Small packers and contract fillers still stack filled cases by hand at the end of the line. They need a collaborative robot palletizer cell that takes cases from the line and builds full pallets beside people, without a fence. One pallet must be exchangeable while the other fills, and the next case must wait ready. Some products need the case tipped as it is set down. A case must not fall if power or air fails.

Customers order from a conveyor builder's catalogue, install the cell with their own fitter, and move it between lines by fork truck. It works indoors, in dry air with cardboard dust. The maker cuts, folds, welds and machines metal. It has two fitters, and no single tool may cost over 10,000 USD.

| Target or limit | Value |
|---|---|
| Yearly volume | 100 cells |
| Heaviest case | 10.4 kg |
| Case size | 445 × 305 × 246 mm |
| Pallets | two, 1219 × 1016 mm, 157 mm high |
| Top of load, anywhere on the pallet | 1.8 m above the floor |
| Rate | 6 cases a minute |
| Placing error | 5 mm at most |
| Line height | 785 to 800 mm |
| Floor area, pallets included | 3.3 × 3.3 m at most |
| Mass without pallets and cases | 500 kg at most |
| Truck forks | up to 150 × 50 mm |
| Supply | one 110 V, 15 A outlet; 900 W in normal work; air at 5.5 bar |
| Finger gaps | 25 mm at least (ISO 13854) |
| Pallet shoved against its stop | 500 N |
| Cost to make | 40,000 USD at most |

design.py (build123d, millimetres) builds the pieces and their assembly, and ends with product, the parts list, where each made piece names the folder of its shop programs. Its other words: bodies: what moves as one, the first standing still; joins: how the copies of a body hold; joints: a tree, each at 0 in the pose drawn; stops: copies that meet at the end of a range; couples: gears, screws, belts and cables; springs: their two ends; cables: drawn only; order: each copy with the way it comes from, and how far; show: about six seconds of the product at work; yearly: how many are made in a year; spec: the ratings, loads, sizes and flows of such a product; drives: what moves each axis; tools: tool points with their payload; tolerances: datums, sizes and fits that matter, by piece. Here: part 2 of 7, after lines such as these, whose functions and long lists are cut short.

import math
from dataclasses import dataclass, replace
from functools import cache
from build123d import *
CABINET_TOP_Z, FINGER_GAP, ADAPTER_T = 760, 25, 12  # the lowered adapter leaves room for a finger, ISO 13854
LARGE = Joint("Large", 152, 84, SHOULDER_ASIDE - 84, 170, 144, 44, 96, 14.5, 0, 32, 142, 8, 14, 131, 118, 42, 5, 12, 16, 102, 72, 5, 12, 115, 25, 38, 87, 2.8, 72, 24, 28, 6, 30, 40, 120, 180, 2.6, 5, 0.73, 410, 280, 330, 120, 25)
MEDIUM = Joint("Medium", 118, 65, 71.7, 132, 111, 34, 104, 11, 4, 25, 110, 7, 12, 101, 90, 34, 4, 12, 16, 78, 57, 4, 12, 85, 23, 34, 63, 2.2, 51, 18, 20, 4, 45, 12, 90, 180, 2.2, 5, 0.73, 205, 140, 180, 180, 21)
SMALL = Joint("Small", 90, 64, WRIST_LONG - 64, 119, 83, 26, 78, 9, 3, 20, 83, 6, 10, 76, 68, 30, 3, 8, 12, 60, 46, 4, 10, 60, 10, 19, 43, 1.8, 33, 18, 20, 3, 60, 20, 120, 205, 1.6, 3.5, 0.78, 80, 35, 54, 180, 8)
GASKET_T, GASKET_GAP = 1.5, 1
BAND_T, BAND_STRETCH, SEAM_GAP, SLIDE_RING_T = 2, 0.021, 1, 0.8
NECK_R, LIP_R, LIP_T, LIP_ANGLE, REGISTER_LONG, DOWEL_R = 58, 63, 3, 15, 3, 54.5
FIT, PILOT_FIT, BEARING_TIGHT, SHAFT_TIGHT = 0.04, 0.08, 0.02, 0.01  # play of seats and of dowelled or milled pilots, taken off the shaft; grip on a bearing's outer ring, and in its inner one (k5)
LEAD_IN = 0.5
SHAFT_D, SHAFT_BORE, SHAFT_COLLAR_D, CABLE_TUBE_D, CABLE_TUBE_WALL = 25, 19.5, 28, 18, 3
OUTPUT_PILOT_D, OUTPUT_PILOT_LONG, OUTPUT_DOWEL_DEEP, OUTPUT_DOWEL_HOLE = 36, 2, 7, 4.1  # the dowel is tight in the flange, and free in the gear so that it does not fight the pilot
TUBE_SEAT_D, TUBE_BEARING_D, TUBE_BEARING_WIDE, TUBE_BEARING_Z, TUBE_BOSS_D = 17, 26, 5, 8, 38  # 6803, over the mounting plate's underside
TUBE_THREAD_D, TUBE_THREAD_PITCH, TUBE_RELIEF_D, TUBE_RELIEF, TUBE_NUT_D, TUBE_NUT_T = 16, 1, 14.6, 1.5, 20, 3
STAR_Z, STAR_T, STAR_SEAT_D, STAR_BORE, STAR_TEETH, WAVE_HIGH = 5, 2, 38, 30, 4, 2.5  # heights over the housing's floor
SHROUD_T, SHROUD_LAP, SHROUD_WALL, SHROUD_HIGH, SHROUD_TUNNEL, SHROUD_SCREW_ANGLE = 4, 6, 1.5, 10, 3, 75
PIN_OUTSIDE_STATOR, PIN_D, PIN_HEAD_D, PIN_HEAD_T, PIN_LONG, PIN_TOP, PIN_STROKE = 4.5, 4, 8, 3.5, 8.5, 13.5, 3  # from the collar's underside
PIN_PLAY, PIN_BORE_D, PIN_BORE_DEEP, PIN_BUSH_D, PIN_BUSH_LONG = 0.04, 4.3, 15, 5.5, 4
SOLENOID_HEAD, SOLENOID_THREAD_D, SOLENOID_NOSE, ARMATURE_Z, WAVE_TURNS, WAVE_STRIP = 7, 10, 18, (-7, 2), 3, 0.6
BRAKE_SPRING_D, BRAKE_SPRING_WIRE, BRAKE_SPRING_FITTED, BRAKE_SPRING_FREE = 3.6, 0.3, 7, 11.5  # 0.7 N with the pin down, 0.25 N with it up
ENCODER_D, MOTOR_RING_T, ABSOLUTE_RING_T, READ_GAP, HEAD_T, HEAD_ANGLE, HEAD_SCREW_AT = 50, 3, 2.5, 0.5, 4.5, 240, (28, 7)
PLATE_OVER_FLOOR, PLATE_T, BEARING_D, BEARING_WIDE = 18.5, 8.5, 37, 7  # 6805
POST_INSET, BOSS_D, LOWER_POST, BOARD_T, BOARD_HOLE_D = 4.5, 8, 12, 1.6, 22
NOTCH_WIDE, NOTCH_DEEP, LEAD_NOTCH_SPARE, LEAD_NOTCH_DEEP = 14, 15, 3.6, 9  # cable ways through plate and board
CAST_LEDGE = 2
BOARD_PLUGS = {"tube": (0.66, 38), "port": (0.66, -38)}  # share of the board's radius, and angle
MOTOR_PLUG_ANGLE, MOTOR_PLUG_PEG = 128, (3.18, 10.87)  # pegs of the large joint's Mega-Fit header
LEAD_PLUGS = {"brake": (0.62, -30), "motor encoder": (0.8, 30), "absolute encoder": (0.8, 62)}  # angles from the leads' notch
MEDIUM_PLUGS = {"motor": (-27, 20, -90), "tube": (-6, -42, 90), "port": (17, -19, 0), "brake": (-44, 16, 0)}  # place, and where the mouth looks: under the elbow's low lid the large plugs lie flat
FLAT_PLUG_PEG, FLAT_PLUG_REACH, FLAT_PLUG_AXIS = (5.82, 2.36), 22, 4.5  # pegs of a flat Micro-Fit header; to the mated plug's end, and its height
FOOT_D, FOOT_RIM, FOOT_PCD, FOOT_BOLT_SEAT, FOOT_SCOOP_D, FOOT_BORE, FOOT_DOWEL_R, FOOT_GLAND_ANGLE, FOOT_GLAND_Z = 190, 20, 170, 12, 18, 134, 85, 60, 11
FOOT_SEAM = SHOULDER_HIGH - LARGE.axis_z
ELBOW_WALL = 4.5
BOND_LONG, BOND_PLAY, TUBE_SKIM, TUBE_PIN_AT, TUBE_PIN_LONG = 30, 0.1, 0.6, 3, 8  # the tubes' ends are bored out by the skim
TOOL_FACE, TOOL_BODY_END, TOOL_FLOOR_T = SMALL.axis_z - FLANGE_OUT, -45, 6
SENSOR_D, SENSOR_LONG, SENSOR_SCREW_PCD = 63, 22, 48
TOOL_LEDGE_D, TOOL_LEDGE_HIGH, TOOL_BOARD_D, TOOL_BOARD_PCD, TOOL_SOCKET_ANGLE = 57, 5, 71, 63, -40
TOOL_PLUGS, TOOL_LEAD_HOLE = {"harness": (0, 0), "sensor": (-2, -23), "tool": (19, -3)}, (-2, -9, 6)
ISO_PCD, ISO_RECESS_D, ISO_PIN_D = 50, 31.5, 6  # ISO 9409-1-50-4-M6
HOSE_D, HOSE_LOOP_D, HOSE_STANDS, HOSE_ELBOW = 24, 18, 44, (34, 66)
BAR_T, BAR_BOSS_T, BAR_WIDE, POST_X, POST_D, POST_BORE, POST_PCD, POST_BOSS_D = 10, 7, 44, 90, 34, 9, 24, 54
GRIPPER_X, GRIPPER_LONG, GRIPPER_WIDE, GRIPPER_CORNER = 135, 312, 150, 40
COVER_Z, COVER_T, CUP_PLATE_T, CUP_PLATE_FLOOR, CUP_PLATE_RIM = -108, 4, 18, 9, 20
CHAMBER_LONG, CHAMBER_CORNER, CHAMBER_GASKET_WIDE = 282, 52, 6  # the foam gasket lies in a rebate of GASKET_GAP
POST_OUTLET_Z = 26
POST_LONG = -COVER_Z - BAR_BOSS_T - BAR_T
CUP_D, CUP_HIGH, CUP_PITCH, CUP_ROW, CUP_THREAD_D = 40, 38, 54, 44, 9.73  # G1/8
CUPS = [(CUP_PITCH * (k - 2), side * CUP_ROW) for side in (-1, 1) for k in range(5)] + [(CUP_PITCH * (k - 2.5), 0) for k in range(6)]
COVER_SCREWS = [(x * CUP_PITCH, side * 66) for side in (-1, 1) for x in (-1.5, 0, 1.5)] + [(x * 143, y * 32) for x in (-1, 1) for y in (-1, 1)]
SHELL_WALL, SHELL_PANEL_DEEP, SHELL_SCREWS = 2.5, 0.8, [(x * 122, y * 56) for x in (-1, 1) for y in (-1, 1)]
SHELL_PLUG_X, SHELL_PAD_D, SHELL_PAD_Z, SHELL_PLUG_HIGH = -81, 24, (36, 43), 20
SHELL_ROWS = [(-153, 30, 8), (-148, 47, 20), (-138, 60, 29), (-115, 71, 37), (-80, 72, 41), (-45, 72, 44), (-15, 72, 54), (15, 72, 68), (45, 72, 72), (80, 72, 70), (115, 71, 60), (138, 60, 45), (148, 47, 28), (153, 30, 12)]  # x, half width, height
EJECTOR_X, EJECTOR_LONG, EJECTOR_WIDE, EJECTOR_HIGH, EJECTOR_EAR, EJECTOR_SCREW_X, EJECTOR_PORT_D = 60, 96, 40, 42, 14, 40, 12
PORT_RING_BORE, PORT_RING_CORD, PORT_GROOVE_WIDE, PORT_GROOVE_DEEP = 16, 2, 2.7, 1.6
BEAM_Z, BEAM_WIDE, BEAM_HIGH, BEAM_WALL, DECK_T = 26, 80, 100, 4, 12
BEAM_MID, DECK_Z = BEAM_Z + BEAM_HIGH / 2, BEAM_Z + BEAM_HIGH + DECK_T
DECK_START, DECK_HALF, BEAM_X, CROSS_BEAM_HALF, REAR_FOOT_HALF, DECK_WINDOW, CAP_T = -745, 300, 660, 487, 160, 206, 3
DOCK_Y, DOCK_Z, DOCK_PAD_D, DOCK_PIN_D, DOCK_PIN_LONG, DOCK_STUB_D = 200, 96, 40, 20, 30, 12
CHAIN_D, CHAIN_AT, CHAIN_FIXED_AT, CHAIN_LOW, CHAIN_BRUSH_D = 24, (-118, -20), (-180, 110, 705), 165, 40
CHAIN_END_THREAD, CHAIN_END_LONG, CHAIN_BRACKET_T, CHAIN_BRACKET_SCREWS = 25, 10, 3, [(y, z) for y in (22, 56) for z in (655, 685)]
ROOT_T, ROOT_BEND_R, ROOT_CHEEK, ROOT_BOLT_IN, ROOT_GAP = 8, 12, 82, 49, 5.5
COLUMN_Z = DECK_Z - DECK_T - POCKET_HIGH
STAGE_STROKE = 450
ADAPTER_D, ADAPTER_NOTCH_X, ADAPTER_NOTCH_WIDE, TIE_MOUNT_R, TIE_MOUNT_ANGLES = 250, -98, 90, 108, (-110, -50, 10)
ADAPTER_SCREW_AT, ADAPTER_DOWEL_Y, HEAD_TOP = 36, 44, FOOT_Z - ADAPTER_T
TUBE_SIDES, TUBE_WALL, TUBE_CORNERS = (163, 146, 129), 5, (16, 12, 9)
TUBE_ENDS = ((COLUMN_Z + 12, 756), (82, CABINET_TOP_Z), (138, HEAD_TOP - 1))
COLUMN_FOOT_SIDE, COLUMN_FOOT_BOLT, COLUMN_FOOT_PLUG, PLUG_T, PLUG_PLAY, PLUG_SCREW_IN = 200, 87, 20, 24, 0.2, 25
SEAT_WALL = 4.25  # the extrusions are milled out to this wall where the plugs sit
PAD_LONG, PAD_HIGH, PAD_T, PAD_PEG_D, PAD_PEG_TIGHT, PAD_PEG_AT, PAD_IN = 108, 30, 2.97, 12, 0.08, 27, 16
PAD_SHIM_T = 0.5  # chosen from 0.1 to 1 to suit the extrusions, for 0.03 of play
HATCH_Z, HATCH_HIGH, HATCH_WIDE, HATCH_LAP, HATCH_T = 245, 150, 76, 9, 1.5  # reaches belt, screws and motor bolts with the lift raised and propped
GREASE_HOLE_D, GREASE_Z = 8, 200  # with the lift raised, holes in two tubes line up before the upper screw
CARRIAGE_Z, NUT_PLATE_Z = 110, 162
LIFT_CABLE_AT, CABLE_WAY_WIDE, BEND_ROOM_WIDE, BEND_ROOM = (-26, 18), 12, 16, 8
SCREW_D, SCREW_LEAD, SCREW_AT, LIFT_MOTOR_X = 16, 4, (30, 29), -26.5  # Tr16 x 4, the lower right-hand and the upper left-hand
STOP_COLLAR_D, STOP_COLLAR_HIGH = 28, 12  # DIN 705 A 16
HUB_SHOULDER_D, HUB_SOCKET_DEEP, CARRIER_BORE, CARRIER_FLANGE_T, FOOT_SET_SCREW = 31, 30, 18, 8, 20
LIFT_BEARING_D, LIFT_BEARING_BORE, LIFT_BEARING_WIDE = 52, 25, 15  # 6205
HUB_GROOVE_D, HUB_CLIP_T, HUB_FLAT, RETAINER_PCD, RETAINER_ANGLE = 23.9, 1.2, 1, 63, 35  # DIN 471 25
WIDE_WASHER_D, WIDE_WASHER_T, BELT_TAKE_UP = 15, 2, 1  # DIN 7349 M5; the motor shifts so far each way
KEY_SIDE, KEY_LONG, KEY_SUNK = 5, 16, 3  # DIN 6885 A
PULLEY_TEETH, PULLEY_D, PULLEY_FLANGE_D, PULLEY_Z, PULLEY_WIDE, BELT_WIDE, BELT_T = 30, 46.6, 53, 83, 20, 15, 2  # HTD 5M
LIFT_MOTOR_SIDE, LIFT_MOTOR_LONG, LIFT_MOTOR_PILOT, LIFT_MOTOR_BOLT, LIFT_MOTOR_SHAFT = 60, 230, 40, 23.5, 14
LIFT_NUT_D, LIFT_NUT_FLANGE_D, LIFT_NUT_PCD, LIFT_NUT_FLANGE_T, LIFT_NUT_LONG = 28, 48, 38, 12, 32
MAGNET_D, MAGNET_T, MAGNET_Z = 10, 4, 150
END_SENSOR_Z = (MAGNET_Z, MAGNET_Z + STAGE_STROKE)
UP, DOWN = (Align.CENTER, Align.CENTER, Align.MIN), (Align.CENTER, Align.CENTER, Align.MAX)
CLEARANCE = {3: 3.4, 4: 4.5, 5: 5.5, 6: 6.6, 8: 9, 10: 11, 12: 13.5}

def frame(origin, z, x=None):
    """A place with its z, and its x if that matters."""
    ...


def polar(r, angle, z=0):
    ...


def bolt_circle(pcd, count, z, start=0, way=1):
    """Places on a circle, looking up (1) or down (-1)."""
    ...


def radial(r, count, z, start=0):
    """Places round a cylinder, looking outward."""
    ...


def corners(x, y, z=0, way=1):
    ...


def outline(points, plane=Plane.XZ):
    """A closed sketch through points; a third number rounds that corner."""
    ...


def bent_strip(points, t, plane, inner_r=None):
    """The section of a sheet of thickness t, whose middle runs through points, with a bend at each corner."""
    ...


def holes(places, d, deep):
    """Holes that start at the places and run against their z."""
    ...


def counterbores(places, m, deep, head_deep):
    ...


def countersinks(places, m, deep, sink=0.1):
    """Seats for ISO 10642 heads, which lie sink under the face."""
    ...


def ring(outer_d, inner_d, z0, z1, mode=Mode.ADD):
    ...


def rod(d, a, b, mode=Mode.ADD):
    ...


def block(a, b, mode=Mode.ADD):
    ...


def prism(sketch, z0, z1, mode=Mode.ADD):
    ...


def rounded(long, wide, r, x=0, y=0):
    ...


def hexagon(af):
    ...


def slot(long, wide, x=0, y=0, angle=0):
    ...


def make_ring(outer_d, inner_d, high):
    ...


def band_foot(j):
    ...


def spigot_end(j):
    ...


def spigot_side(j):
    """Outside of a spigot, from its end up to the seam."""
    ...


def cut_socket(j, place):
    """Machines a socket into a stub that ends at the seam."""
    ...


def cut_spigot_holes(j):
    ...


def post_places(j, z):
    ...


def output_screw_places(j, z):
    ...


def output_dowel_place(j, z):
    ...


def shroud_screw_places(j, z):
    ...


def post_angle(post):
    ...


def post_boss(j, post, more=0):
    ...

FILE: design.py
def make_brake_shroud(j):
    """Keeps the motor's leads and the harness off the star. z = 0 is the housing's floor."""
    inner, stator, outer, leads = j.stator_d / 2 - SHROUD_LAP, j.stator_d / 2 - 1, j.pilot_d / 2 - CAST_LEDGE - 1, 3 * j.lead_pitch + 1
    with BuildPart() as shroud:
        revolve(outline([(inner, 1), (stator, 1), (stator, 0), (outer, 0), (outer, SHROUD_T), (inner, SHROUD_T)]), Axis.Z)
        ring(2 * j.pin_r, 2 * (j.pin_r - SHROUD_WALL), SHROUD_T, SHROUD_HIGH)
        for post in post_places(j, 0):
            prism(post_boss(j, post, 1), 0, SHROUD_HIGH, Mode.SUBTRACT)
            if j.pin_r - SHROUD_WALL < j.post_r - BOSS_D / 2 - 1 < j.pin_r:  # here the housing's boss takes the wall's place
                prism(Rot(0, 0, post_angle(post)) * rounded(BOSS_D, BOSS_D + 2, 1, j.pin_r), SHROUD_T, SHROUD_HIGH, Mode.SUBTRACT)
        prism(Rot(0, 0, j.pin_angle) * slot(3 * PIN_HEAD_D + 2, PIN_HEAD_D + 2, j.pin_r + PIN_HEAD_D), 0, SHROUD_HIGH, Mode.SUBTRACT)
        for angle, wide in ((0, NOTCH_WIDE), (j.lead_angle, leads)):
            prism(Rot(0, 0, angle) * rounded(20, wide, 1, j.pin_r + 10.2), 0, SHROUD_T, Mode.SUBTRACT)
        prism(Rot(0, 0, j.lead_angle) * rounded(j.r, leads, 1, j.stator_d / 2), 0, SHROUD_TUNNEL, Mode.SUBTRACT)
        holes(shroud_screw_places(j, SHROUD_HIGH), 7.5, SHROUD_HIGH - SHROUD_T)
        countersinks(shroud_screw_places(j, SHROUD_T), 3, SHROUD_T)
    return shroud.part


def make_brake_pin(stock=0):
    """Runs in a bush below its collar and in the solenoid's nose above it. stock is what the lathe leaves on the shanks for grinding."""
    r, edge = (PIN_D - PIN_PLAY) / 2 + stock, 0.3 + stock
    with BuildPart() as pin:
        revolve(outline([(0, -PIN_LONG), (r - edge, -PIN_LONG), (r, edge - PIN_LONG), (r, 0), (PIN_HEAD_D / 2, 0), (PIN_HEAD_D / 2, PIN_HEAD_T), (r, PIN_HEAD_T), (r, PIN_TOP - edge), (r - edge, PIN_TOP), (0, PIN_TOP)]), Axis.Z)
    return pin.part


PIN_UNDER_PLATE = PLATE_OVER_FLOOR + PLATE_T - (BRAKE_SPRING_FITTED - PIN_BORE_DEEP + PIN_LONG + PIN_TOP)


def make_brake_spring():
    with BuildPart() as spring:
        ring(BRAKE_SPRING_D, BRAKE_SPRING_D - 2 * BRAKE_SPRING_WIRE, 0, BRAKE_SPRING_FITTED)
    return spring.part


def make_solenoid():
    """Tubular push solenoid, sunk through the mounting plate; the bore of its nose guides the pin."""
    with BuildPart() as solenoid:
        Cylinder(6, SOLENOID_HEAD, align=UP)
        Cylinder(SOLENOID_THREAD_D / 2, PLATE_T - 0.5, align=DOWN)
        Cylinder(PIN_HEAD_D / 2, SOLENOID_NOSE, align=DOWN)
        rod(PIN_D + PIN_PLAY, (0, 0, -SOLENOID_NOSE), (0, 0, PIN_STROKE + 1 - PIN_UNDER_PLATE), Mode.SUBTRACT)
        rod(3.1, (0, 0, -SOLENOID_NOSE), (0, 0, ARMATURE_Z[0]), Mode.SUBTRACT)
        rod(6.2, (0, 0, ARMATURE_Z[0]), (0, 0, ARMATURE_Z[1] + PIN_STROKE), Mode.SUBTRACT)
    return solenoid.part


def make_solenoid_plunger():
    """Drawn with power on: it holds the brake pin down."""
    with BuildPart() as plunger:
        rod(3, (0, 0, -PIN_UNDER_PLATE), (0, 0, ARMATURE_Z[0]))
        rod(6, (0, 0, ARMATURE_Z[0]), (0, 0, ARMATURE_Z[1]))
    return plunger.part


def make_wave_spring():
    with BuildPart() as spring:
        for k in range(WAVE_TURNS):  # the turns are drawn without their waves
            low = k * (WAVE_HIGH - WAVE_STRIP) / (WAVE_TURNS - 1)
            ring(STAR_SEAT_D, STAR_BORE + 0.3, low, low + WAVE_STRIP)
        with PolarLocations((STAR_SEAT_D + STAR_BORE) / 4, 5):
            Box(3, 2, WAVE_HIGH, align=UP)
    return spring.part


def make_circlip(groove_d, t, wide):
    with BuildPart() as clip:
        ring(groove_d + 2 * wide, groove_d, 0, t)
        block((0, -2.1, 0), (groove_d, 2.1, t), Mode.SUBTRACT)
    return clip.part


def make_absolute_ring():
    """Its hub stands on the bearing's inner ring, which sets the gap to the read head."""
    with BuildPart() as part:
        ring(ENCODER_D, TUBE_SEAT_D, 0, ABSOLUTE_RING_T)
        ring(TUBE_SEAT_D + 2.5, TUBE_SEAT_D, -READ_GAP, 0)
    return part.part


def make_tube_nut():
    with BuildPart() as nut:
        ring(TUBE_NUT_D, TUBE_THREAD_D, 0, TUBE_NUT_T)
        with Locations((0, 0, TUBE_NUT_T)):
            with PolarLocations((TUBE_NUT_D + TUBE_THREAD_D) / 4, 4):
                Box(4, 2, 1.2, align=DOWN, mode=Mode.SUBTRACT)
    return nut.part


def head_screw_places(z):
    return [Rot(0, 0, HEAD_ANGLE) * Pos(HEAD_SCREW_AT[0], side * HEAD_SCREW_AT[1], z) for side in (-1, 1)]


def make_read_head(hole_d):
    with BuildPart() as head:
        prism(rounded(13, 22, 2, HEAD_SCREW_AT[0] - 2), 0, HEAD_T)
        holes([Pos(HEAD_SCREW_AT[0], side * HEAD_SCREW_AT[1], HEAD_T) for side in (-1, 1)], hole_d, HEAD_T)
    return head.part


def cable_ways(j):
    return (0, NOTCH_WIDE, NOTCH_DEEP), (j.lead_angle, 3 * j.lead_pitch + LEAD_NOTCH_SPARE, LEAD_NOTCH_DEEP)


def cut_cable_ways(j, r, high):
    for angle, wide, deep in cable_ways(j):
        prism(Rot(0, 0, angle) * slot(2 * deep, wide, r), 0, high, Mode.SUBTRACT)


def make_mounting_plate(j):
    """Holds the rear bearings of input shaft and cable tube, the solenoid and both read heads."""
    r, seat, upper, top = (j.pilot_d - PILOT_FIT) / 2, (BEARING_D - BEARING_TIGHT) / 2, (TUBE_BEARING_D - BEARING_TIGHT) / 2, TUBE_BEARING_Z + TUBE_BEARING_WIDE
    with BuildPart() as plate:
        revolve(outline([(seat + LEAD_IN, 0), (r - LEAD_IN, 0), (r, LEAD_IN), (r, PLATE_T), (TUBE_BOSS_D / 2, PLATE_T), (TUBE_BOSS_D / 2, top), (upper + 0.3, top), (upper, top - 0.3), (upper, TUBE_BEARING_Z),
                         (BEARING_D / 2 - 2, TUBE_BEARING_Z), (BEARING_D / 2 - 2, BEARING_WIDE), (seat, BEARING_WIDE), (seat, LEAD_IN)]), Axis.Z)
        holes(post_places(j, PLATE_T) + head_screw_places(PLATE_T), CLEARANCE[3], PLATE_T)
        holes([Pos(polar(j.pin_r, j.pin_angle, PLATE_T))], SOLENOID_THREAD_D, PLATE_T)
        if j is LARGE:
            holes([Pos(polar(44, angle, PLATE_T)) for angle in (45, 85, 150, 195, 285, 325)], 24, PLATE_T)
        cut_cable_ways(j, j.pilot_d / 2, PLATE_T)
    return plate.part


def plug_at(j, name):
    """Where a plug's pins stand on the drive board."""
    if j is MEDIUM and name in MEDIUM_PLUGS:
        return MEDIUM_PLUGS[name][:2]
    share, angle = {**BOARD_PLUGS, **LEAD_PLUGS, "motor": (j.motor_plug, MOTOR_PLUG_ANGLE)}[name]
    return polar(share * j.board_r, angle + j.lead_angle * (name in LEAD_PLUGS))[:2]


def flat_plug(name):
    """On the medium board, with x out of its mouth."""
    x, y, mouth = MEDIUM_PLUGS[name]
    return Pos(x, y) * Rot(0, 0, mouth)


def make_drive_board(j):
    with BuildPart() as board:
        ring(2 * j.board_r, BOARD_HOLE_D, 0, BOARD_T)
        holes(post_places(j, BOARD_T), 3.2, BOARD_T)
        if j is LARGE:
            holes([Pos(*plug_at(j, "motor")) * Pos(MOTOR_PLUG_PEG[0], side * MOTOR_PLUG_PEG[1], BOARD_T) for side in (-1, 1)], 3, BOARD_T)
        if j is MEDIUM:
            holes([flat_plug(name) * Pos(FLAT_PLUG_PEG[0], side * FLAT_PLUG_PEG[1], BOARD_T) for name in BOARD_PLUGS for side in (-1, 1)], 3, BOARD_T)
        cut_cable_ways(j, j.pilot_d / 2, BOARD_T)
    return board.part


def output_head_deep(j):
    return j.out_m + 0.5


def make_output_flange(j):
    """A pilot centres it on the gear's output, and a dowel clocks it."""
    bore, pilot, top = (TUBE_SEAT_D + FIT) / 2, (OUTPUT_PILOT_D - FIT) / 2, OUTPUT_PILOT_LONG - SEAM_GAP
    with BuildPart() as flange:
        revolve(outline([(bore, spigot_end(j)), *spigot_side(j), (pilot, -SEAM_GAP), (pilot, top - LEAD_IN), (pilot - LEAD_IN, top), (bore, top)]), Axis.Z)
        counterbores(output_screw_places(j, spigot_end(j)), j.out_m, -spigot_end(j), output_head_deep(j))
        holes(output_dowel_place(j, spigot_end(j)), 4, -spigot_end(j))
        cut_spigot_holes(j)
    return flange.part


def absolute_ring_z(j):
    return j.plate_z + PLATE_T + HEAD_T + READ_GAP


def tube_thread(j):
    """From its relief to the tube's end."""
    nut = absolute_ring_z(j) + ABSOLUTE_RING_T
    return nut - 0.1, nut + TUBE_NUT_T + TUBE_THREAD_PITCH


def make_cable_tube(j):
    """Turns with the output and shields the harness from the input shaft. Its far end runs in a bearing, and a nut clamps the absolute encoder's ring on it."""
    low, root, bearing, (start, end) = spigot_end(j), OUTPUT_PILOT_LONG - SEAM_GAP, j.plate_z + TUBE_BEARING_Z, tube_thread(j)
    bore, body, seat, relief, thread = CABLE_TUBE_D / 2 - CABLE_TUBE_WALL, CABLE_TUBE_D / 2, TUBE_SEAT_D / 2, TUBE_RELIEF_D / 2, TUBE_THREAD_D / 2
    with BuildPart() as tube:
        revolve(outline([(bore, low), (seat - LEAD_IN, low), (seat, low + LEAD_IN), (seat, root), (body, root), (body, bearing), (seat, bearing), (seat, start - TUBE_RELIEF), (relief, start - TUBE_RELIEF), (relief, start),
                         (thread, start), (thread, end - LEAD_IN), (thread - LEAD_IN, end), (bore, end)]), Axis.Z)
    return tube.part


# ---- Foot, links and tool flange


def foot_bolt_places(z):
    return bolt_circle(FOOT_PCD, 4, z, 45)


def foot_scoop(k):
    """The recess for a bolt's head, open to the outside."""
    return Rot(0, 0, 45 + 90 * k) * slot(2 * FOOT_SCOOP_D, FOOT_SCOOP_D, (FOOT_PCD + FOOT_SCOOP_D) / 2)


def foot_dowel_slot():
    return slot(11, 8.03, -FOOT_DOWEL_R)


def make_foot():
    shoulder = FOOT_SEAM + band_foot(LARGE)
    with BuildPart() as foot:
        revolve(outline([(FOOT_BORE / 2, 0), (FOOT_D / 2, 0), (FOOT_D / 2, FOOT_RIM, 8), (LARGE.r + 1, shoulder, 3), (NECK_R, shoulder), (NECK_R, shoulder + 1), (LIP_R + 1, shoulder + 1), (LIP_R + 1, FOOT_SEAM),
                         (LARGE.spigot_d / 2 - 3, FOOT_SEAM), (LARGE.spigot_d / 2 - 3, shoulder - 8), (FOOT_BORE / 2, shoulder - 14)]), Axis.Z)
        cut_socket(LARGE, Pos(0, 0, FOOT_SEAM))
        for k in range(4):
            prism(foot_scoop(k), FOOT_BOLT_SEAT, shoulder, Mode.SUBTRACT)
        holes(foot_bolt_places(FOOT_BOLT_SEAT), CLEARANCE[8], FOOT_BOLT_SEAT)
        holes(bolt_circle(2 * FOOT_DOWEL_R, 1, 0, 0, -1), 8, 10)
        prism(foot_dowel_slot(), 0, 10, Mode.SUBTRACT)
        holes(radial(FOOT_D / 2, 1, FOOT_GLAND_Z, FOOT_GLAND_ANGLE), 12, (FOOT_D - FOOT_BORE) / 2 + 1)
    return foot.part


ELBOW_SOCKETS = [frame((0, 0, MEDIUM.port_x), (0, 0, 1), (1, 0, 0)), frame((MEDIUM.port_x, 0, 0), (1, 0, 0), (0, 0, 1))]


def elbow_body(r, long):
    """Two legs along z and x, joined by a ball corner."""
    with BuildPart() as leg:
        Cylinder(r, long, align=UP, rotation=(0, 0, 90))
        split(bisect_by=Plane((0, 0, 0), z_dir=(-1, 0, 1)))
    with BuildPart() as body:
        add(leg.part)
        mirror(about=Plane((0, 0, 0), z_dir=(-1, 0, 1)))
        with BuildSketch():
            Circle(r)
            split(bisect_by=Plane.YZ, keep=Keep.BOTTOM)
        revolve(axis=Axis((0, 0, 0), (0, -1, 0)), revolution_arc=90)
    return body.part


def elbow_room(long):
    mouth, inside = MEDIUM.spigot_d - 6, MEDIUM.port_x + band_foot(MEDIUM) - 6
    with BuildPart() as room:
        add(elbow_body(MEDIUM.r - 0.5 - ELBOW_WALL, inside))
        rod(mouth, (0, 0, inside), (0, 0, long))
        rod(mouth, (inside, 0, 0), (long, 0, 0))
    return room.part


def make_elbow():
    with BuildPart() as elbow:
        add(elbow_body(MEDIUM.r - 0.5, MEDIUM.port_x))
        add(elbow_room(MEDIUM.port_x), mode=Mode.SUBTRACT)
        for place in ELBOW_SOCKETS:
            cut_socket(MEDIUM, place)
    return elbow.part


def tube_pin_place(r, z=0):
    """The pin that clocks a link's end in its tube."""
    return radial(r, 1, z + TUBE_PIN_AT, 180)[0]


def tube_notch(d):
    return tube_pin_place(d / 2) * slot(4 * TUBE_PIN_AT, 4 + FIT, 2 + FIT - 2 * TUBE_PIN_AT + 0.5)


def make_link_end(j, tube_d, wall, flare):
    """A spigot for the joint below, a flare, and a sleeve that is bonded into the tube."""
    sleeve, tip = (tube_d - 2 * wall + TUBE_SKIM - BOND_PLAY) / 2, flare + BOND_LONG
    bore, mouth = sleeve - 3, j.spigot_d / 2 - (2 * j.radial_m or 4)
    inside = [(bore, tip), *([(bore, flare), (mouth, flare - bore + mouth - 1)] if bore > mouth else [(bore, mouth - bore), (mouth, 0)])]  # a narrow sleeve is reached before the flare closes in
    relief = 0.3 - SEAM_GAP  # only the spigot's end seats
    shoulder = [((j.spigot_d - FIT) / 2, relief), (j.band_bore / 2, relief), (j.band_bore / 2, 0)] if j.radial_m else [(NECK_R, 0)]
    sweep_in = [(tube_d / 2, flare - 0.3 * flare, 0.45 * flare)] if flare > 10 else [(tube_d / 2, flare - 2)]
    with BuildPart() as end:
        revolve(outline([(mouth, spigot_end(j)), *spigot_side(j)[:-1], *shoulder, (j.r - 0.5, 0), (j.r - 0.5, 3), *sweep_in, (tube_d / 2, flare), (sleeve, flare), (sleeve, tip - 1), (sleeve - 1, tip), *inside]), Axis.Z)
        cut_spigot_holes(j)
        holes([tube_pin_place(sleeve, flare)], 4, 3.5)
    return end.part


def make_link_tube(d, wall, long):
    with BuildPart() as tube:
        ring(d, d - 2 * wall, 0, long)
        for end in (Pos(), Pos(0, 0, long) * Rot(180, 0, 0)):
            holes([end * Rot(180, 0, 0)], d - 2 * wall + TUBE_SKIM, BOND_LONG + 1)
            extrude(end * tube_notch(d), -wall - 1, mode=Mode.SUBTRACT)
    return tube.part


def sensor_screw_places(z):
    return bolt_circle(SENSOR_SCREW_PCD, 6, z)


SENSOR_TOP = TOOL_FACE + SENSOR_LONG
TOOL_BOARD_Z = SENSOR_TOP + TOOL_FLOOR_T + TOOL_LEDGE_HIGH
TOOL_SOCKET_AT = radial(SMALL.r, 1, TOOL_BOARD_Z + 2, TOOL_SOCKET_ANGLE)[0]


def tool_board_screws(z):
    return bolt_circle(TOOL_BOARD_PCD, 3, z, TOOL_SOCKET_ANGLE + 60)


def make_tool_housing():
    bore, floor = SMALL.spigot_d / 2 - 3, SENSOR_TOP + TOOL_FLOOR_T
    with BuildPart() as housing:
        revolve(outline([(bore, 0), (SMALL.r, 0), (SMALL.r, TOOL_BODY_END + 1.5), (SMALL.r - 1.5, TOOL_BODY_END), (SENSOR_D / 2 + 0.5, TOOL_BODY_END), (SENSOR_D / 2 + 0.5, SENSOR_TOP), (12, SENSOR_TOP), (12, floor),
                         (TOOL_LEDGE_D / 2, floor), (TOOL_LEDGE_D / 2, TOOL_BOARD_Z), (bore, TOOL_BOARD_Z)]), Axis.Z)
        cut_socket(SMALL, Pos())
        holes(sensor_screw_places(floor), CLEARANCE[4], TOOL_FLOOR_T)
        holes(tool_board_screws(TOOL_BOARD_Z), 3, 8)
        holes([TOOL_SOCKET_AT], 8, SMALL.r - TOOL_LEDGE_D / 2 + 1)
    return housing.part


def make_tool_board():
    """Makes 24 V for sensor and gripper, switches the valves and reads the vacuum switch."""
    with BuildPart() as board:
        Cylinder(TOOL_BOARD_D / 2, BOARD_T, align=UP)
        holes(tool_board_screws(BOARD_T), 3.2, BOARD_T)
        holes([Pos(*TOOL_LEAD_HOLE[:2], BOARD_T)], TOOL_LEAD_HOLE[2], BOARD_T)
        prism(Rot(0, 0, TOOL_SOCKET_ANGLE) * slot(18, 9, TOOL_BOARD_D / 2), 0, BOARD_T, Mode.SUBTRACT)
    return board.part


def make_force_sensor():
    """z = 0 is the tool face, ISO 9409-1-50-4-M6."""
    with BuildPart() as sensor:
        Cylinder(SENSOR_D / 2, SENSOR_LONG, align=UP)
        chamfer(sensor.edges().filter_by(GeomType.CIRCLE), 0.5)
        holes([frame((0, 0, 0), (0, 0, -1))], ISO_RECESS_D, 6)
        holes(bolt_circle(ISO_PCD, 4, 0, 45, -1), 6, 10)
        holes(bolt_circle(ISO_PCD, 1, 0, 180, -1), ISO_PIN_D, 7)
        holes(sensor_screw_places(SENSOR_LONG), 4, 9)
    return sensor.part


def make_fitting(thread_d, thread_long, af, body_d, body_long, bore=0):
    """A gland, socket or push-in fitting: thread below z = 0, hexagon and body above."""
    with BuildPart() as fitting:
        Cylinder(thread_d / 2, thread_long, align=DOWN)
        prism(hexagon(af), 0, 4)
        Cylinder(body_d / 2, body_long, align=UP)
        chamfer(fitting.edges().sort_by(Axis.Z)[-1], 1)
        if bore:
            Hole(bore / 2)
    return fitting.part


def make_hose_clamp(tube_d):
    """A band clamp round the link, with a post and an eye for the hose. Band and eye open, and are drawn shut as one solid"""
    eye = tube_d / 2 + HOSE_STANDS
    with BuildPart() as clamp:
        ring(tube_d + 1.6, tube_d, -10, 10)
        block((tube_d / 2 + 0.3, -13, -10), (tube_d / 2 + 11, 13, 10))
        rod(12, (tube_d / 2 + 10, 0, 0), (eye, 0, 0))
        rod(HOSE_D + 9, (eye, 0, -7), (eye, 0, 7))
        rod(HOSE_D + 1, (eye, 0, -7), (eye, 0, 7), Mode.SUBTRACT)
    return clamp.part


# ---- Gripper


def post_screw_places(x, z, way):
    return [Pos(x, 0, 0) * p for p in bolt_circle(POST_PCD, 4, z, 45, way)]


def bar_dowel_slot():
    """Radial, so that the register alone centres the bar."""
    return slot(ISO_PIN_D + 2, ISO_PIN_D + 0.03, -ISO_PCD / 2)


def make_gripper_bar():
    """Sets the gripper off from the wrist. z = 0 is the tool face."""
    low = -BAR_BOSS_T - BAR_T
    with BuildPart() as bar:
        with BuildSketch(Plane.XY.offset(low)) as plan:
            Circle(SENSOR_D / 2)
            with Locations((POST_X, 0)):
                Circle(POST_BOSS_D / 2)
            with Locations((POST_X / 2, 0)):
                Rectangle(POST_X, BAR_WIDE)
            fillet([v for v in plan.vertices() if abs(abs(v.Y) - BAR_WIDE / 2) < 0.01], 12)
        extrude(amount=BAR_T)
        Cylinder(SENSOR_D / 2, -low, align=DOWN)
        Cylinder((ISO_RECESS_D - PILOT_FIT) / 2, 4, align=UP)
        counterbores(bolt_circle(ISO_PCD, 4, low, 45, -1), 6, -low, 8)
        prism(bar_dowel_slot(), -8, 0, Mode.SUBTRACT)
        holes(post_screw_places(POST_X, -BAR_BOSS_T, 1), CLEARANCE[5], BAR_T)
        holes([Pos(POST_X, 0, -BAR_BOSS_T)], 10, BAR_T)
    return bar.part


def make_gripper_post():
    with BuildPart() as post:
        ring(POST_D, POST_BORE, 0, POST_LONG)
        holes(post_screw_places(0, POST_LONG, 1) + post_screw_places(0, 0, -1), 5, 15)
        holes(radial(POST_D / 2, 1, POST_OUTLET_Z + 3), 14, POST_D / 2)
        with Locations(frame((0, 0, POST_OUTLET_Z + 3), (-1, 0, 0))):
            Cone(7, 0, 4.2, align=UP, mode=Mode.SUBTRACT)  # the drill's point
    return post.part


def ejector_screw_places(x, z):
    return [frame((x + side * EJECTOR_SCREW_X, 0, z), (0, 0, -1)) for side in (-1, 1)]


def make_vacuum_cover():
    """Closes the vacuum chamber and carries post, ejector and shell. z = 0 is its top."""
    with BuildPart() as cover:
        prism(rounded(GRIPPER_LONG - 2, GRIPPER_WIDE - 2, GRIPPER_CORNER - 1), -COVER_T, 0)
        countersinks([Pos(x, y, 0) for x, y in COVER_SCREWS], 4, COVER_T)
        holes([Pos(x, y, 0) for x, y in SHELL_SCREWS], CLEARANCE[4], COVER_T)
        holes(post_screw_places(POST_X - GRIPPER_X, 0, 1) + ejector_screw_places(EJECTOR_X, -COVER_T), CLEARANCE[5], COVER_T)
        holes([Pos(EJECTOR_X, 0, 0)], EJECTOR_PORT_D, COVER_T)
    return cover.part


def vacuum_chamber(more=0):
    return rounded(CHAMBER_LONG + 2 * more, GRIPPER_WIDE - 2 * (CUP_PLATE_RIM - more), CHAMBER_CORNER + more)


def make_chamber_gasket():
    with BuildPart() as gasket:
        prism(vacuum_chamber(CHAMBER_GASKET_WIDE - 0.5), 0, GASKET_T)
        prism(vacuum_chamber(), 0, GASKET_T, Mode.SUBTRACT)
    return gasket.part


def make_cup_plate():
    """The vacuum chamber, with a G1/8 port of the standard's length (ISO 1179) for each cup. z = 0 is its top."""
    with BuildPart() as plate:
        prism(rounded(GRIPPER_LONG, GRIPPER_WIDE, GRIPPER_CORNER), -CUP_PLATE_T, 0)
        prism(vacuum_chamber(), CUP_PLATE_FLOOR - CUP_PLATE_T, 0, Mode.SUBTRACT)
        prism(vacuum_chamber(CHAMBER_GASKET_WIDE), -GASKET_GAP, 0, Mode.SUBTRACT)
        holes([Pos(x, y, CUP_PLATE_FLOOR - CUP_PLATE_T) for x, y in CUPS], CUP_THREAD_D, CUP_PLATE_FLOOR)
        holes([Pos(x, y, 0) for x, y in COVER_SCREWS + SHELL_SCREWS], 4, 15)
    return plate.part


def shell_body(wall=0):
    """Lofted through arches that stand on z = -6; with a wall, the room inside."""
    arches = []
    for k, (x, half, high) in enumerate(SHELL_ROWS):
        before, after = SHELL_ROWS[max(k - 1, 0)], SHELL_ROWS[min(k + 1, len(SHELL_ROWS) - 1)]
        lean = [min(math.hypot(1, (after[i] - before[i]) / (after[0] - before[0])), 1.6) for i in (1, 2)]
        x -= math.copysign(wall, x) * (abs(x) > 145) * (1 if abs(x) > 150 else 0.6)
        half, high = half - wall * lean[0], high - wall * lean[1]
        points = [(x, half * math.copysign(abs(math.cos(t)) ** 0.6, math.cos(t)), (high + 6) * abs(math.sin(t)) ** 0.6 - 6) for t in (math.pi * i / 12 for i in range(13))]
        arches.append(Wire([Edge.make_spline([Vector(p) for p in points], parameters=list(range(13))), Edge.make_line(points[-1], points[0])]))
    return Solid.make_loft(arches)


def make_gripper_shell():
    skin = shell_body()
    with BuildPart() as shell:
        add(skin)
        add(Pos(0, 0, -0.5) * shell_body(SHELL_WALL), mode=Mode.SUBTRACT)
        with BuildPart(mode=Mode.PRIVATE) as pillars:
            with Locations(*SHELL_SCREWS):
                Cylinder(6.5, 80, align=UP)
            add(Pos(0, 0, -0.5) * shell_body(SHELL_WALL / 2), mode=Mode.INTERSECT)
        add(pillars.part)
        split(bisect_by=Plane.XY)
        counterbores([Pos(x, y, 90) for x, y in SHELL_SCREWS], 4, 90, 86)
        holes([Pos(POST_X - GRIPPER_X, 0, 90)], POST_D + 2, 80)
        rod(SHELL_PAD_D, *[(SHELL_PLUG_X, 0, z) for z in SHELL_PAD_Z])  # flat pad for the tool cable's plug
        holes([Pos(SHELL_PLUG_X, 0, 90)], 12.5, 80)
        holes([frame((x + 5 * (row % 2), -GRIPPER_WIDE / 2, 40 + 7 * row), (0, -1, 0)) for row in range(4) for x in range(18, 70, 11)], 3, GRIPPER_WIDE)  # exhaust vents
        holes([Pos(x + 4 * row, side * (40 + 7 * row), 90) for side in (-1, 1) for row in range(3) for x in range(-68, -35, 10)], 2.5, 70)  # vents over the valves
        prism(Sketch() + [slot(50, 3, 62, y) for y in range(-15, 16, 6)], 50, 90, Mode.SUBTRACT)  # silencer's grille
        with BuildPart(mode=Mode.PRIVATE) as panels:  # for the vacuum display and the service plug
            extrude(Plane.XZ.offset(GRIPPER_WIDE / 4) * rounded(48, 14, 2, -76, 15), GRIPPER_WIDE / 2)
            extrude(Plane.YZ.offset(GRIPPER_LONG / 2 - 26) * rounded(22, 22, 2, -22, 15), 30)
            add(Pos(0, 0, -0.5) * shell_body(SHELL_PANEL_DEEP), mode=Mode.SUBTRACT)
        add(panels.part, mode=Mode.SUBTRACT)
    return shell.part


def make_ejector():
    with BuildPart() as ejector:
        prism(rounded(EJECTOR_LONG, EJECTOR_WIDE, 6), 0, EJECTOR_EAR)
        prism(rounded(EJECTOR_LONG - 32, EJECTOR_WIDE, 6), EJECTOR_EAR, EJECTOR_HIGH)
        holes(ejector_screw_places(0, 0), 5, EJECTOR_EAR)
        holes([frame((0, 0, 0), (0, 0, -1))], EJECTOR_PORT_D, 20)
        add(make_ring(PORT_RING_BORE + 2 * PORT_GROOVE_WIDE, PORT_RING_BORE, PORT_GROOVE_DEEP), mode=Mode.SUBTRACT)
    return ejector.part


def make_port_ring():
    with BuildPart() as seal:
        Torus((PORT_RING_BORE + PORT_RING_CORD) / 2, PORT_RING_CORD / 2)
    return seal.part


def make_cup_fitting():
    """A ball in its bore shuts off a cup that finds no case; the ball is not drawn"""
    with BuildPart() as fitting:
        prism(hexagon(14), -4, 0)
        rod(CUP_THREAD_D, (0, 0, 0), (0, 0, 7.5))
        rod(8, (0, 0, -9), (0, 0, 0))
        Hole(2)
    return fitting.part


def make_bellows_cup():
    fold, waist, wall = 0.48 * CUP_D, 0.29 * CUP_D, 2.4
    outside = [(4 + wall, -4), (4 + wall, -7), (fold, -10), (fold, -12), (waist, -17), (fold, -22), (fold, -24), (waist, -29), (CUP_D / 2, -CUP_HIGH + 1), (CUP_D / 2, -CUP_HIGH)]
    with BuildPart() as cup:
        revolve(outline([*outside, (CUP_D / 2 - 3, -CUP_HIGH), (waist - wall, -29), (fold - 4, -23), (waist - wall, -17), (fold - 4, -11.5), (4, -9), (4, -4)]), Axis.Z)
    return cup.part


# ---- Lifting column. Its pieces stand at their heights above the floor


def tube_screws(stage, z, out=0):
    """Two places on each face of a column tube, or of the plug inside it."""
    half = TUBE_SIDES[stage] / 2
    return [p * Pos(0, side * (half - PLUG_SCREW_IN), 0) for p in radial(half + out, 4, z) for side in (-1, 1)]


def pad_places(stage, upper):
    """Pads sit inside a tube's upper end, and outside the lower end of the next."""
    if upper:
        return [p * Rot(180, 0, 0) for p in radial(TUBE_SIDES[stage] / 2 - TUBE_WALL, 4, TUBE_ENDS[stage][1] - PAD_IN)]
    return radial(TUBE_SIDES[stage] / 2, 4, TUBE_ENDS[stage][0] + PAD_IN)


PLUG_LEVELS = ([TUBE_ENDS[0][0] + COLUMN_FOOT_PLUG / 2], [CARRIAGE_Z + PLUG_T / 2], [NUT_PLATE_Z + PLUG_T / 2, HEAD_TOP - PLUG_T / 2])
PLUG_SEATS = ([(TUBE_ENDS[0][0], TUBE_ENDS[0][0] + COLUMN_FOOT_PLUG + 1)], [(TUBE_ENDS[1][0], CARRIAGE_Z + PLUG_T + 1)], [(TUBE_ENDS[2][0], NUT_PLATE_Z + PLUG_T + 1), (TUBE_ENDS[2][1], HEAD_TOP - PLUG_T - 1)])
CROSS_SCREW = frame((SCREW_AT[0], TUBE_SIDES[0] / 2, PLUG_LEVELS[0][0]), (0, 1, 0))
CROSS_SCREW_DEEP = TUBE_SIDES[0] / 2 - SCREW_AT[1] - (SCREW_D - FIT) / 2 - FOOT_SET_SCREW
END_SENSORS = [frame((0, -TUBE_SIDES[0] / 2, z), (0, -1, 0)) for z in END_SENSOR_Z]
MAGNET = frame((0, -TUBE_SIDES[1] / 2, MAGNET_Z), (0, -1, 0))
HATCH = frame((-TUBE_SIDES[0] / 2, 0, HATCH_Z), (-1, 0, 0), (0, 0, 1))


def chain_bracket_screws(out=0):
    return [frame((-TUBE_SIDES[0] / 2 - out, y, z), (-1, 0, 0)) for y, z in CHAIN_BRACKET_SCREWS]


def hatch_opening():
    return HATCH * rounded(HATCH_HIGH, HATCH_WIDE, 12)

def hatch_screws(z=0):
    return corners(HATCH_HIGH / 2 + HATCH_LAP, HATCH_WIDE / 2 + HATCH_LAP, z)


def plug_seat(stage):
    side = TUBE_SIDES[stage] - 2 * SEAT_WALL
    return rounded(side, side, TUBE_CORNERS[stage] - SEAT_WALL + 0.75)


def make_column_tube(stage):
    side, corner, (low, high) = TUBE_SIDES[stage], TUBE_CORNERS[stage], TUBE_ENDS[stage]
    with BuildPart() as tube:
        prism(rounded(side, side, corner), low, high)
        prism(rounded(side - 2 * TUBE_WALL, side - 2 * TUBE_WALL, corner - TUBE_WALL), low, high, Mode.SUBTRACT)
        for ends in PLUG_SEATS[stage]:
            prism(plug_seat(stage), *sorted(ends), Mode.SUBTRACT)
        if stage < 2:
            holes([frame((SCREW_AT[0], -side / 2, GREASE_Z + STAGE_STROKE * (1 - stage)), (0, -1, 0))], GREASE_HOLE_D, TUBE_WALL)
        for z in PLUG_LEVELS[stage]:
            countersinks(tube_screws(stage, z), 6, TUBE_WALL)
        for z in [high - PAD_IN] * (stage < 2) + [low + PAD_IN] * (stage > 0):
            holes([p * Pos(0, way * PAD_PEG_AT, 0) for p in radial(side / 2, 4, z) for way in (-1, 1)], PAD_PEG_D, TUBE_WALL)
        if stage == 0:
            holes(END_SENSORS, 8, TUBE_WALL)
            holes([CROSS_SCREW], CLEARANCE[8], TUBE_WALL)
            holes(chain_bracket_screws(), 5, TUBE_WALL)
            extrude(hatch_opening(), -TUBE_WALL, mode=Mode.SUBTRACT)
            holes([HATCH * p for p in hatch_screws()], 4, TUBE_WALL)
        if stage == 1:
            holes([MAGNET], MAGNET_D + 0.1, TUBE_WALL)
    return tube.part


def make_column_hatch():
    with BuildPart() as hatch:
        prism(rounded(HATCH_HIGH + 4 * HATCH_LAP, HATCH_WIDE + 4 * HATCH_LAP, HATCH_LAP), 0, HATCH_T)
        holes(hatch_screws(HATCH_T), 5, HATCH_T)
    return hatch.part


def plug_outline(stage):
    side = TUBE_SIDES[stage] - 2 * SEAT_WALL - PLUG_PLAY
    return rounded(side, side, TUBE_CORNERS[stage] - SEAT_WALL + 1)


def add_plug(stage, z, high):
    """A block that fits a tube, tapped for its screws."""
    prism(plug_outline(stage), z, z + high)
    holes(tube_screws(stage, z + high / 2, -SEAT_WALL - PLUG_PLAY / 2), 6, 15)


def make_column_foot():
    top = TUBE_ENDS[0][0]
    with BuildPart() as foot:
        prism(rounded(COLUMN_FOOT_SIDE, COLUMN_FOOT_SIDE, 10), COLUMN_Z, top)
        add_plug(0, top, COLUMN_FOOT_PLUG)
        holes(corners(COLUMN_FOOT_BOLT, COLUMN_FOOT_BOLT, top), CLEARANCE[10], top - COLUMN_Z)
        holes([Pos(*SCREW_AT, top + COLUMN_FOOT_PLUG)], SCREW_D, COLUMN_FOOT_PLUG)
        holes([CROSS_SCREW], 8, TUBE_SIDES[0] / 2 - SCREW_AT[1])
        holes([CROSS_SCREW], CLEARANCE[8], CROSS_SCREW_DEEP)
    return foot.part


def lift_motor_screws(z):
    return [Pos(LIFT_MOTOR_X, 0, 0) * p for p in corners(LIFT_MOTOR_BOLT, LIFT_MOTOR_BOLT, z, -1)]


def retainer_places():
    """Screws whose wide washers keep the bearings in their seats, when the pads' friction has to be pulled down."""
    x, y = SCREW_AT
    return ([Pos(x, y) * p for p in bolt_circle(RETAINER_PCD, 2, CARRIAGE_Z, -RETAINER_ANGLE, -1)], [Pos(x, -y) * p for p in bolt_circle(RETAINER_PCD, 2, CARRIAGE_Z + PLUG_T, RETAINER_ANGLE)])


def make_carriage():
    """Floor of the middle stage: carries the motor, the turning nut and the upper screw."""
    top, (x, y) = CARRIAGE_Z + PLUG_T, SCREW_AT
    with BuildPart() as carriage:
        add_plug(1, CARRIAGE_Z, PLUG_T)
        holes([Pos(x, y, top), Pos(x, -y, top)], LIFT_BEARING_D - 6, PLUG_T)
        holes([frame((x, y, CARRIAGE_Z), (0, 0, -1)), Pos(x, -y, top)], LIFT_BEARING_D - BEARING_TIGHT, LIFT_BEARING_WIDE)
        holes([Pos(LIFT_MOTOR_X, 0, top)], LIFT_MOTOR_PILOT + 2 * BELT_TAKE_UP, PLUG_T)
        holes(lift_motor_screws(CARRIAGE_Z), CLEARANCE[5] + 2 * BELT_TAKE_UP, PLUG_T)
        holes(sum(retainer_places(), []), 5, 12)
    return carriage.part


def lift_nut_screws(z):
    return [Pos(SCREW_AT[0], -SCREW_AT[1], 0) * p for p in bolt_circle(LIFT_NUT_PCD, 4, z)]


def motor_notch():
    return rounded(1.5 * LIFT_MOTOR_SIDE + 2 + 2 * BELT_TAKE_UP, LIFT_MOTOR_SIDE + 2, 7, LIFT_MOTOR_X - LIFT_MOTOR_SIDE / 4)


def make_nut_plate():
    """Floor of the top stage; the motor stands in its notch."""
    top, (x, y) = NUT_PLATE_Z + PLUG_T, SCREW_AT
    with BuildPart() as plate:
        add_plug(2, NUT_PLATE_Z, PLUG_T)
        prism(motor_notch(), NUT_PLATE_Z, top, Mode.SUBTRACT)
        holes([Pos(x, -y, top)], LIFT_NUT_D, PLUG_T)
        holes([Pos(x, y, top)], STOP_COLLAR_D + 2, PLUG_T)  # passes the lower screw's nut and collar
        holes(lift_nut_screws(top), CLEARANCE[5], PLUG_T)
    return plate.part


def adapter_dowels(z):
    return [Pos(0, side * ADAPTER_DOWEL_Y, z) for side in (-1, 1)]


def make_column_head():
    with BuildPart() as head:
        add_plug(2, HEAD_TOP - PLUG_T, PLUG_T)
        holes(corners(ADAPTER_SCREW_AT, ADAPTER_SCREW_AT, HEAD_TOP), 10, PLUG_T)
        holes(adapter_dowels(HEAD_TOP), 8, 10)
        holes([Pos(*LIFT_CABLE_AT, HEAD_TOP)], 12, PLUG_T)
        prism(slot(BEND_ROOM_WIDE + BEND_ROOM, BEND_ROOM_WIDE, LIFT_CABLE_AT[0] - BEND_ROOM / 2, LIFT_CABLE_AT[1]), HEAD_TOP - BEND_ROOM, HEAD_TOP, Mode.SUBTRACT)  # room for the cable's bend
    return head.part


def holder_screws(z):
    return [Pos(polar(111, angle, z)) for angle in (214, 224)]


def tie_mount_places(out=0, z=0):
    return [Rot(0, 0, angle) * Pos(TIE_MOUNT_R + out, 0, z) for angle in TIE_MOUNT_ANGLES]


def make_arm_adapter():
    """Its notch clears the energy chain; the lift's cable lies in the slot, under the arm's foot."""
    (x, y), half, way_half = LIFT_CABLE_AT, ADAPTER_NOTCH_WIDE / 2, CABLE_WAY_WIDE / 2
    notch = [(-ADAPTER_D, -half), (ADAPTER_NOTCH_X, -half, 8), (ADAPTER_NOTCH_X, y - way_half, 4), (x + way_half, y - way_half, 5), (x + way_half, y + way_half, 5), (ADAPTER_NOTCH_X, y + way_half, 4), (ADAPTER_NOTCH_X, half, 8), (-ADAPTER_D, half)]
    with BuildPart() as adapter:
        with BuildSketch() as plan:
            Circle(ADAPTER_D / 2)
            add(outline(notch, Plane.XY), mode=Mode.SUBTRACT)
            fillet([v for v in plan.vertices() if abs(abs(v.Y) - half) < 0.01 and v.X < ADAPTER_NOTCH_X - 10], 4)
        extrude(amount=ADAPTER_T, dir=(0, 0, -1))
        holes(corners(ADAPTER_SCREW_AT, ADAPTER_SCREW_AT), CLEARANCE[10], ADAPTER_T)
        holes(foot_bolt_places(0) + bolt_circle(2 * FOOT_DOWEL_R, 2, 0) + adapter_dowels(0), 8, ADAPTER_T)
        holes(holder_screws(0), 5, ADAPTER_T)
        holes(tie_mount_places(10), 4, ADAPTER_T)
    return adapter.part


def make_chain_holder():
    """Carries the energy chain's moving end in the adapter's notch."""
    with BuildPart() as holder:
        prism(outline([(-141, 3, 20), (-97, 3, 4), (-97, -30), (-86, -47), (-64, -76, 4), (-81, -94, 4), (-141, -38, 20)], Plane.XY), 0, CHAIN_BRACKET_T)
        holes(holder_screws(CHAIN_BRACKET_T), CLEARANCE[5], CHAIN_BRACKET_T)
        holes([Pos(*CHAIN_AT, CHAIN_BRACKET_T)], CHAIN_END_THREAD + 0.5, CHAIN_BRACKET_T)
    return holder.part


def make_chain_bracket():
    """On the outer tube, for the energy chain's fixed end."""
    (x, y, z), t, face = CHAIN_FIXED_AT, CHAIN_BRACKET_T, -TUBE_SIDES[0] / 2
    with BuildPart() as bracket:
        extrude(bent_strip([(face - t / 2, z - 62), (face - t / 2, z + t / 2), (x - 21, z + t / 2)], t, Plane.XZ), y + 21, (0, 1, 0))
        prism(outline([(face, 10), (face, y + 21), (x - 21, y + 21, 18), (x - 21, y - 14, 18), (face - 14, 10)], Plane.XY), 0, z + t, Mode.INTERSECT)
        holes(chain_bracket_screws(t), CLEARANCE[5], t)
        holes([Pos(x, y, z + t)], CHAIN_END_THREAD + 0.5, t)
    return bracket.part


def make_tie_mount():
    """A saddle with its tie drawn shut round the arm's cable."""
    with BuildPart() as mount:
        prism(rounded(20, 9, 2, 5), 0, 2)
        rod(9.5, (0, -2, 5.5), (0, 2, 5.5))
        rod(7, (0, -2, 5.5), (0, 2, 5.5), Mode.SUBTRACT)
        holes([Pos(10, 0, 2)], CLEARANCE[4], 2)
    return mount.part


def make_slide_pad():
    """The pegs' grip only serves assembly: in use the next tube shuts the pad in."""
    with BuildPart() as pad:
        prism(rounded(PAD_HIGH, PAD_LONG, 5), 0, PAD_T)
        with Locations((0, -PAD_PEG_AT), (0, PAD_PEG_AT)):
            Cylinder((PAD_PEG_D + PAD_PEG_TIGHT) / 2, TUBE_WALL - 0.5, align=DOWN)
        chamfer(pad.edges().group_by(Axis.Z)[0], LEAD_IN)
    return pad.part


def make_pad_shim():
    with BuildPart() as shim:
        prism(rounded(PAD_HIGH, PAD_LONG, 5), 0, PAD_SHIM_T)
        holes([Pos(0, side * PAD_PEG_AT, PAD_SHIM_T) for side in (-1, 1)], PAD_PEG_D + 1, PAD_SHIM_T)
    return shim.part


COLUMN_FLOOR, CARRIER_TOP, HUB_TOP = TUBE_ENDS[0][0] + COLUMN_FOOT_PLUG, CARRIAGE_Z + PLUG_T + 1 + CARRIER_FLANGE_T, NUT_PLATE_Z - LIFT_NUT_FLANGE_T
LIFT_NUT_Z, LIFT_BEARING_Z = (CARRIER_TOP + LIFT_NUT_FLANGE_T, NUT_PLATE_Z), (CARRIAGE_Z, CARRIAGE_Z + PLUG_T - LIFT_BEARING_WIDE)
SCREW_FOOT_Z, STOP_COLLAR_Z = (TUBE_ENDS[0][0], HUB_TOP - HUB_SOCKET_DEEP), [z + LIFT_NUT_LONG + STAGE_STROKE for z in LIFT_NUT_Z]


def hub_side(low, bearing):
    """Up from the pulley's seat, past the circlip's groove, to the shoulder over the bearing."""
    pulley, seat, groove = (LIFT_BEARING_BORE - FIT) / 2, (LIFT_BEARING_BORE + SHAFT_TIGHT) / 2, HUB_GROOVE_D / 2
    taper, clip = PULLEY_Z + PULLEY_WIDE + 1, bearing - HUB_CLIP_T - 0.1
    return [(pulley - LEAD_IN, low), (pulley, low + LEAD_IN), (pulley, taper), (seat, taper + 2), (seat, clip), (groove, clip), (groove, bearing), (seat, bearing), (seat, bearing + LIFT_BEARING_WIDE), (HUB_SHOULDER_D / 2, bearing + LIFT_BEARING_WIDE)]


def hub_flats():
    return [Pos(0, 0, PULLEY_Z) * p for p in pulley_screws(LIFT_BEARING_BORE / 2 - HUB_FLAT)]


def cut_hub_flats():
    """One for each of the pulley's set screws."""
    with Locations(*hub_flats()):
        Box(10, 12, 2 * HUB_FLAT, align=UP, mode=Mode.SUBTRACT)


def turned_nut_carrier():
    flange = CARRIER_TOP - CARRIER_FLANGE_T
    return [(CARRIER_BORE / 2, COLUMN_FLOOR), *hub_side(COLUMN_FLOOR, LIFT_BEARING_Z[0]), (HUB_SHOULDER_D / 2, flange), (LIFT_NUT_FLANGE_D / 2, flange), (LIFT_NUT_FLANGE_D / 2, CARRIER_TOP), (CARRIER_BORE / 2, CARRIER_TOP)]


def make_nut_carrier():
    """Turns the lower screw's nut, which is centred on its screw before it is bolted down. Its foot is the lift's lower stop."""
    with BuildPart() as carrier:
        revolve(outline(turned_nut_carrier()), Axis.Z)
        cut_hub_flats()
        holes(bolt_circle(LIFT_NUT_PCD, 4, CARRIER_TOP), 5, CARRIER_FLANGE_T)
    return carrier.part


def turned_screw_hub():
    return [(0, PULLEY_Z - 1), *hub_side(PULLEY_Z - 1, LIFT_BEARING_Z[1]), (HUB_SHOULDER_D / 2, HUB_TOP), (0, HUB_TOP)]


def hub_screws(r):
    return radial(r, 4, (CARRIAGE_Z + PLUG_T + HUB_TOP) / 2)[:2]


def make_screw_hub():
    """The upper screw stands on the floor of its socket, and two set screws turn it."""
    with BuildPart() as hub:
        revolve(outline(turned_screw_hub()), Axis.Z)
        cut_hub_flats()
        holes([Pos(0, 0, HUB_TOP)], SCREW_D, HUB_SOCKET_DEEP)
        holes(hub_screws(HUB_SHOULDER_D / 2), 5, HUB_SHOULDER_D / 2 - 5)
    return hub.part


def make_lead_screw(stage):
    """Stock threaded rod, with plain-cut ends."""
    with BuildPart() as screw:
        rod(SCREW_D - FIT, (0, 0, SCREW_FOOT_Z[stage]), (0, 0, STOP_COLLAR_Z[stage] + STOP_COLLAR_HIGH))
    return screw.part


def make_flange_nut(hole_d):
    with BuildPart() as nut:
        ring(LIFT_NUT_D - FIT, SCREW_D + 0.1, 0, LIFT_NUT_LONG)
        ring(LIFT_NUT_FLANGE_D, SCREW_D + 0.1, -LIFT_NUT_FLANGE_T, 0)
        holes(bolt_circle(LIFT_NUT_PCD, 4, 0), hole_d, LIFT_NUT_FLANGE_T)
    return nut.part


def collar_screw(r):
    return radial(r, 1, STOP_COLLAR_HIGH / 2)


def make_stop_collar():
    with BuildPart() as collar:
        ring(STOP_COLLAR_D, SCREW_D, 0, STOP_COLLAR_HIGH)
        holes(collar_screw(STOP_COLLAR_D / 2), 6, STOP_COLLAR_D / 2 - 5)
    return collar.part


def pulley_screws(r):
    return radial(r, 4, PULLEY_WIDE / 2)[:2]


def make_pulley(bore):
    with BuildPart() as pulley:
        ring(PULLEY_D, bore, 0, PULLEY_WIDE)
        with Locations((0, 0, PULLEY_WIDE / 2)):
            with PolarLocations(PULLEY_D / 2 - 0.6, PULLEY_TEETH):
                Cylinder(1.55, PULLEY_WIDE, mode=Mode.SUBTRACT)
        for z in (0, PULLEY_WIDE - 1.5):
            ring(PULLEY_FLANGE_D, bore, z, z + 1.5)
        holes(pulley_screws(PULLEY_D / 2), 5, (PULLEY_D - bore) / 2 + 1)
        if bore == LIFT_MOTOR_SHAFT:
            block((0, -KEY_SIDE / 2, 0), (KEY_SUNK - KEY_SIDE - 0.3 - bore / 2, KEY_SIDE / 2, PULLEY_WIDE), Mode.SUBTRACT)
    return pulley.part


KEY_SEAT = frame((KEY_SUNK - LIFT_MOTOR_SHAFT / 2, 0, PULLEY_Z + PULLEY_WIDE / 2 - CARRIAGE_Z - PLUG_T), (-1, 0, 0), (0, 0, 1))


def make_key():
    with BuildPart() as key:
        prism(slot(KEY_LONG, KEY_SIDE), 0, KEY_SIDE)
    return key.part


PULLEYS_AT = [SCREW_AT, (LIFT_MOTOR_X, 0), (SCREW_AT[0], -SCREW_AT[1])]


def make_lift_belt():
    with BuildPart() as belt:
        for r, mode in ((PULLEY_D / 2 + BELT_T, Mode.ADD), (PULLEY_D / 2, Mode.SUBTRACT)):
            with BuildSketch():
                Polygon(*PULLEYS_AT, align=None)
                offset(amount=r)
            extrude(amount=BELT_WIDE, mode=mode)
    return belt.part


def make_lift_motor():
    with BuildPart() as motor:
        prism(rounded(LIFT_MOTOR_SIDE, LIFT_MOTOR_SIDE, 6), 0, 14)
        Cylinder(LIFT_MOTOR_SIDE / 2 - 1, 60, align=UP)
        prism(rounded(LIFT_MOTOR_SIDE, LIFT_MOTOR_SIDE, 9), 60, LIFT_MOTOR_LONG - 30)
        Cylinder(LIFT_MOTOR_SIDE / 2 - 3, LIFT_MOTOR_LONG, align=UP)
        Cylinder((LIFT_MOTOR_PILOT - FIT) / 2, 3, align=DOWN)
        rod(LIFT_MOTOR_SHAFT + 0.1, (0, 0, -3), (0, 0, 30), Mode.SUBTRACT)
        holes(corners(LIFT_MOTOR_BOLT, LIFT_MOTOR_BOLT, 0, -1), 5, 12)
    return motor.part


def make_lift_motor_shaft():
    with BuildPart() as shaft:
        rod(LIFT_MOTOR_SHAFT, (0, 0, PULLEY_Z - CARRIAGE_Z - PLUG_T), (0, 0, 29.9))
        add(KEY_SEAT * make_key(), mode=Mode.SUBTRACT)
    return shaft.part


# ---- Base


def make_box_tube(wide, high, wall, long):
    """A stock rectangular tube along y, about its middle."""
    with BuildPart() as tube:
        extrude(Plane.XZ * rounded(wide, high, 2 * wall), long / 2, both=True)
        extrude(Plane.XZ * rounded(wide - 2 * wall, high - 2 * wall, wall), long / 2, both=True, mode=Mode.SUBTRACT)
    return tube.part


ROOT_Y = CROSS_BEAM_HALF + CAP_T + ROOT_GAP + ROOT_T
ROOT_BOLT_Y = ROOT_Y - ROOT_T - ROOT_BOLT_IN


def dock_holes(face):
    return [frame((face * BEAM_WIDE / 2, side * DOCK_Y, DOCK_Z - BEAM_MID), (face, 0, 0)) for side in (-1, 1)]


def foot_places(feet, z):
    return [frame((feet[0], side * feet[1], z), (0, 0, -1)) for side in (-1, 1)]
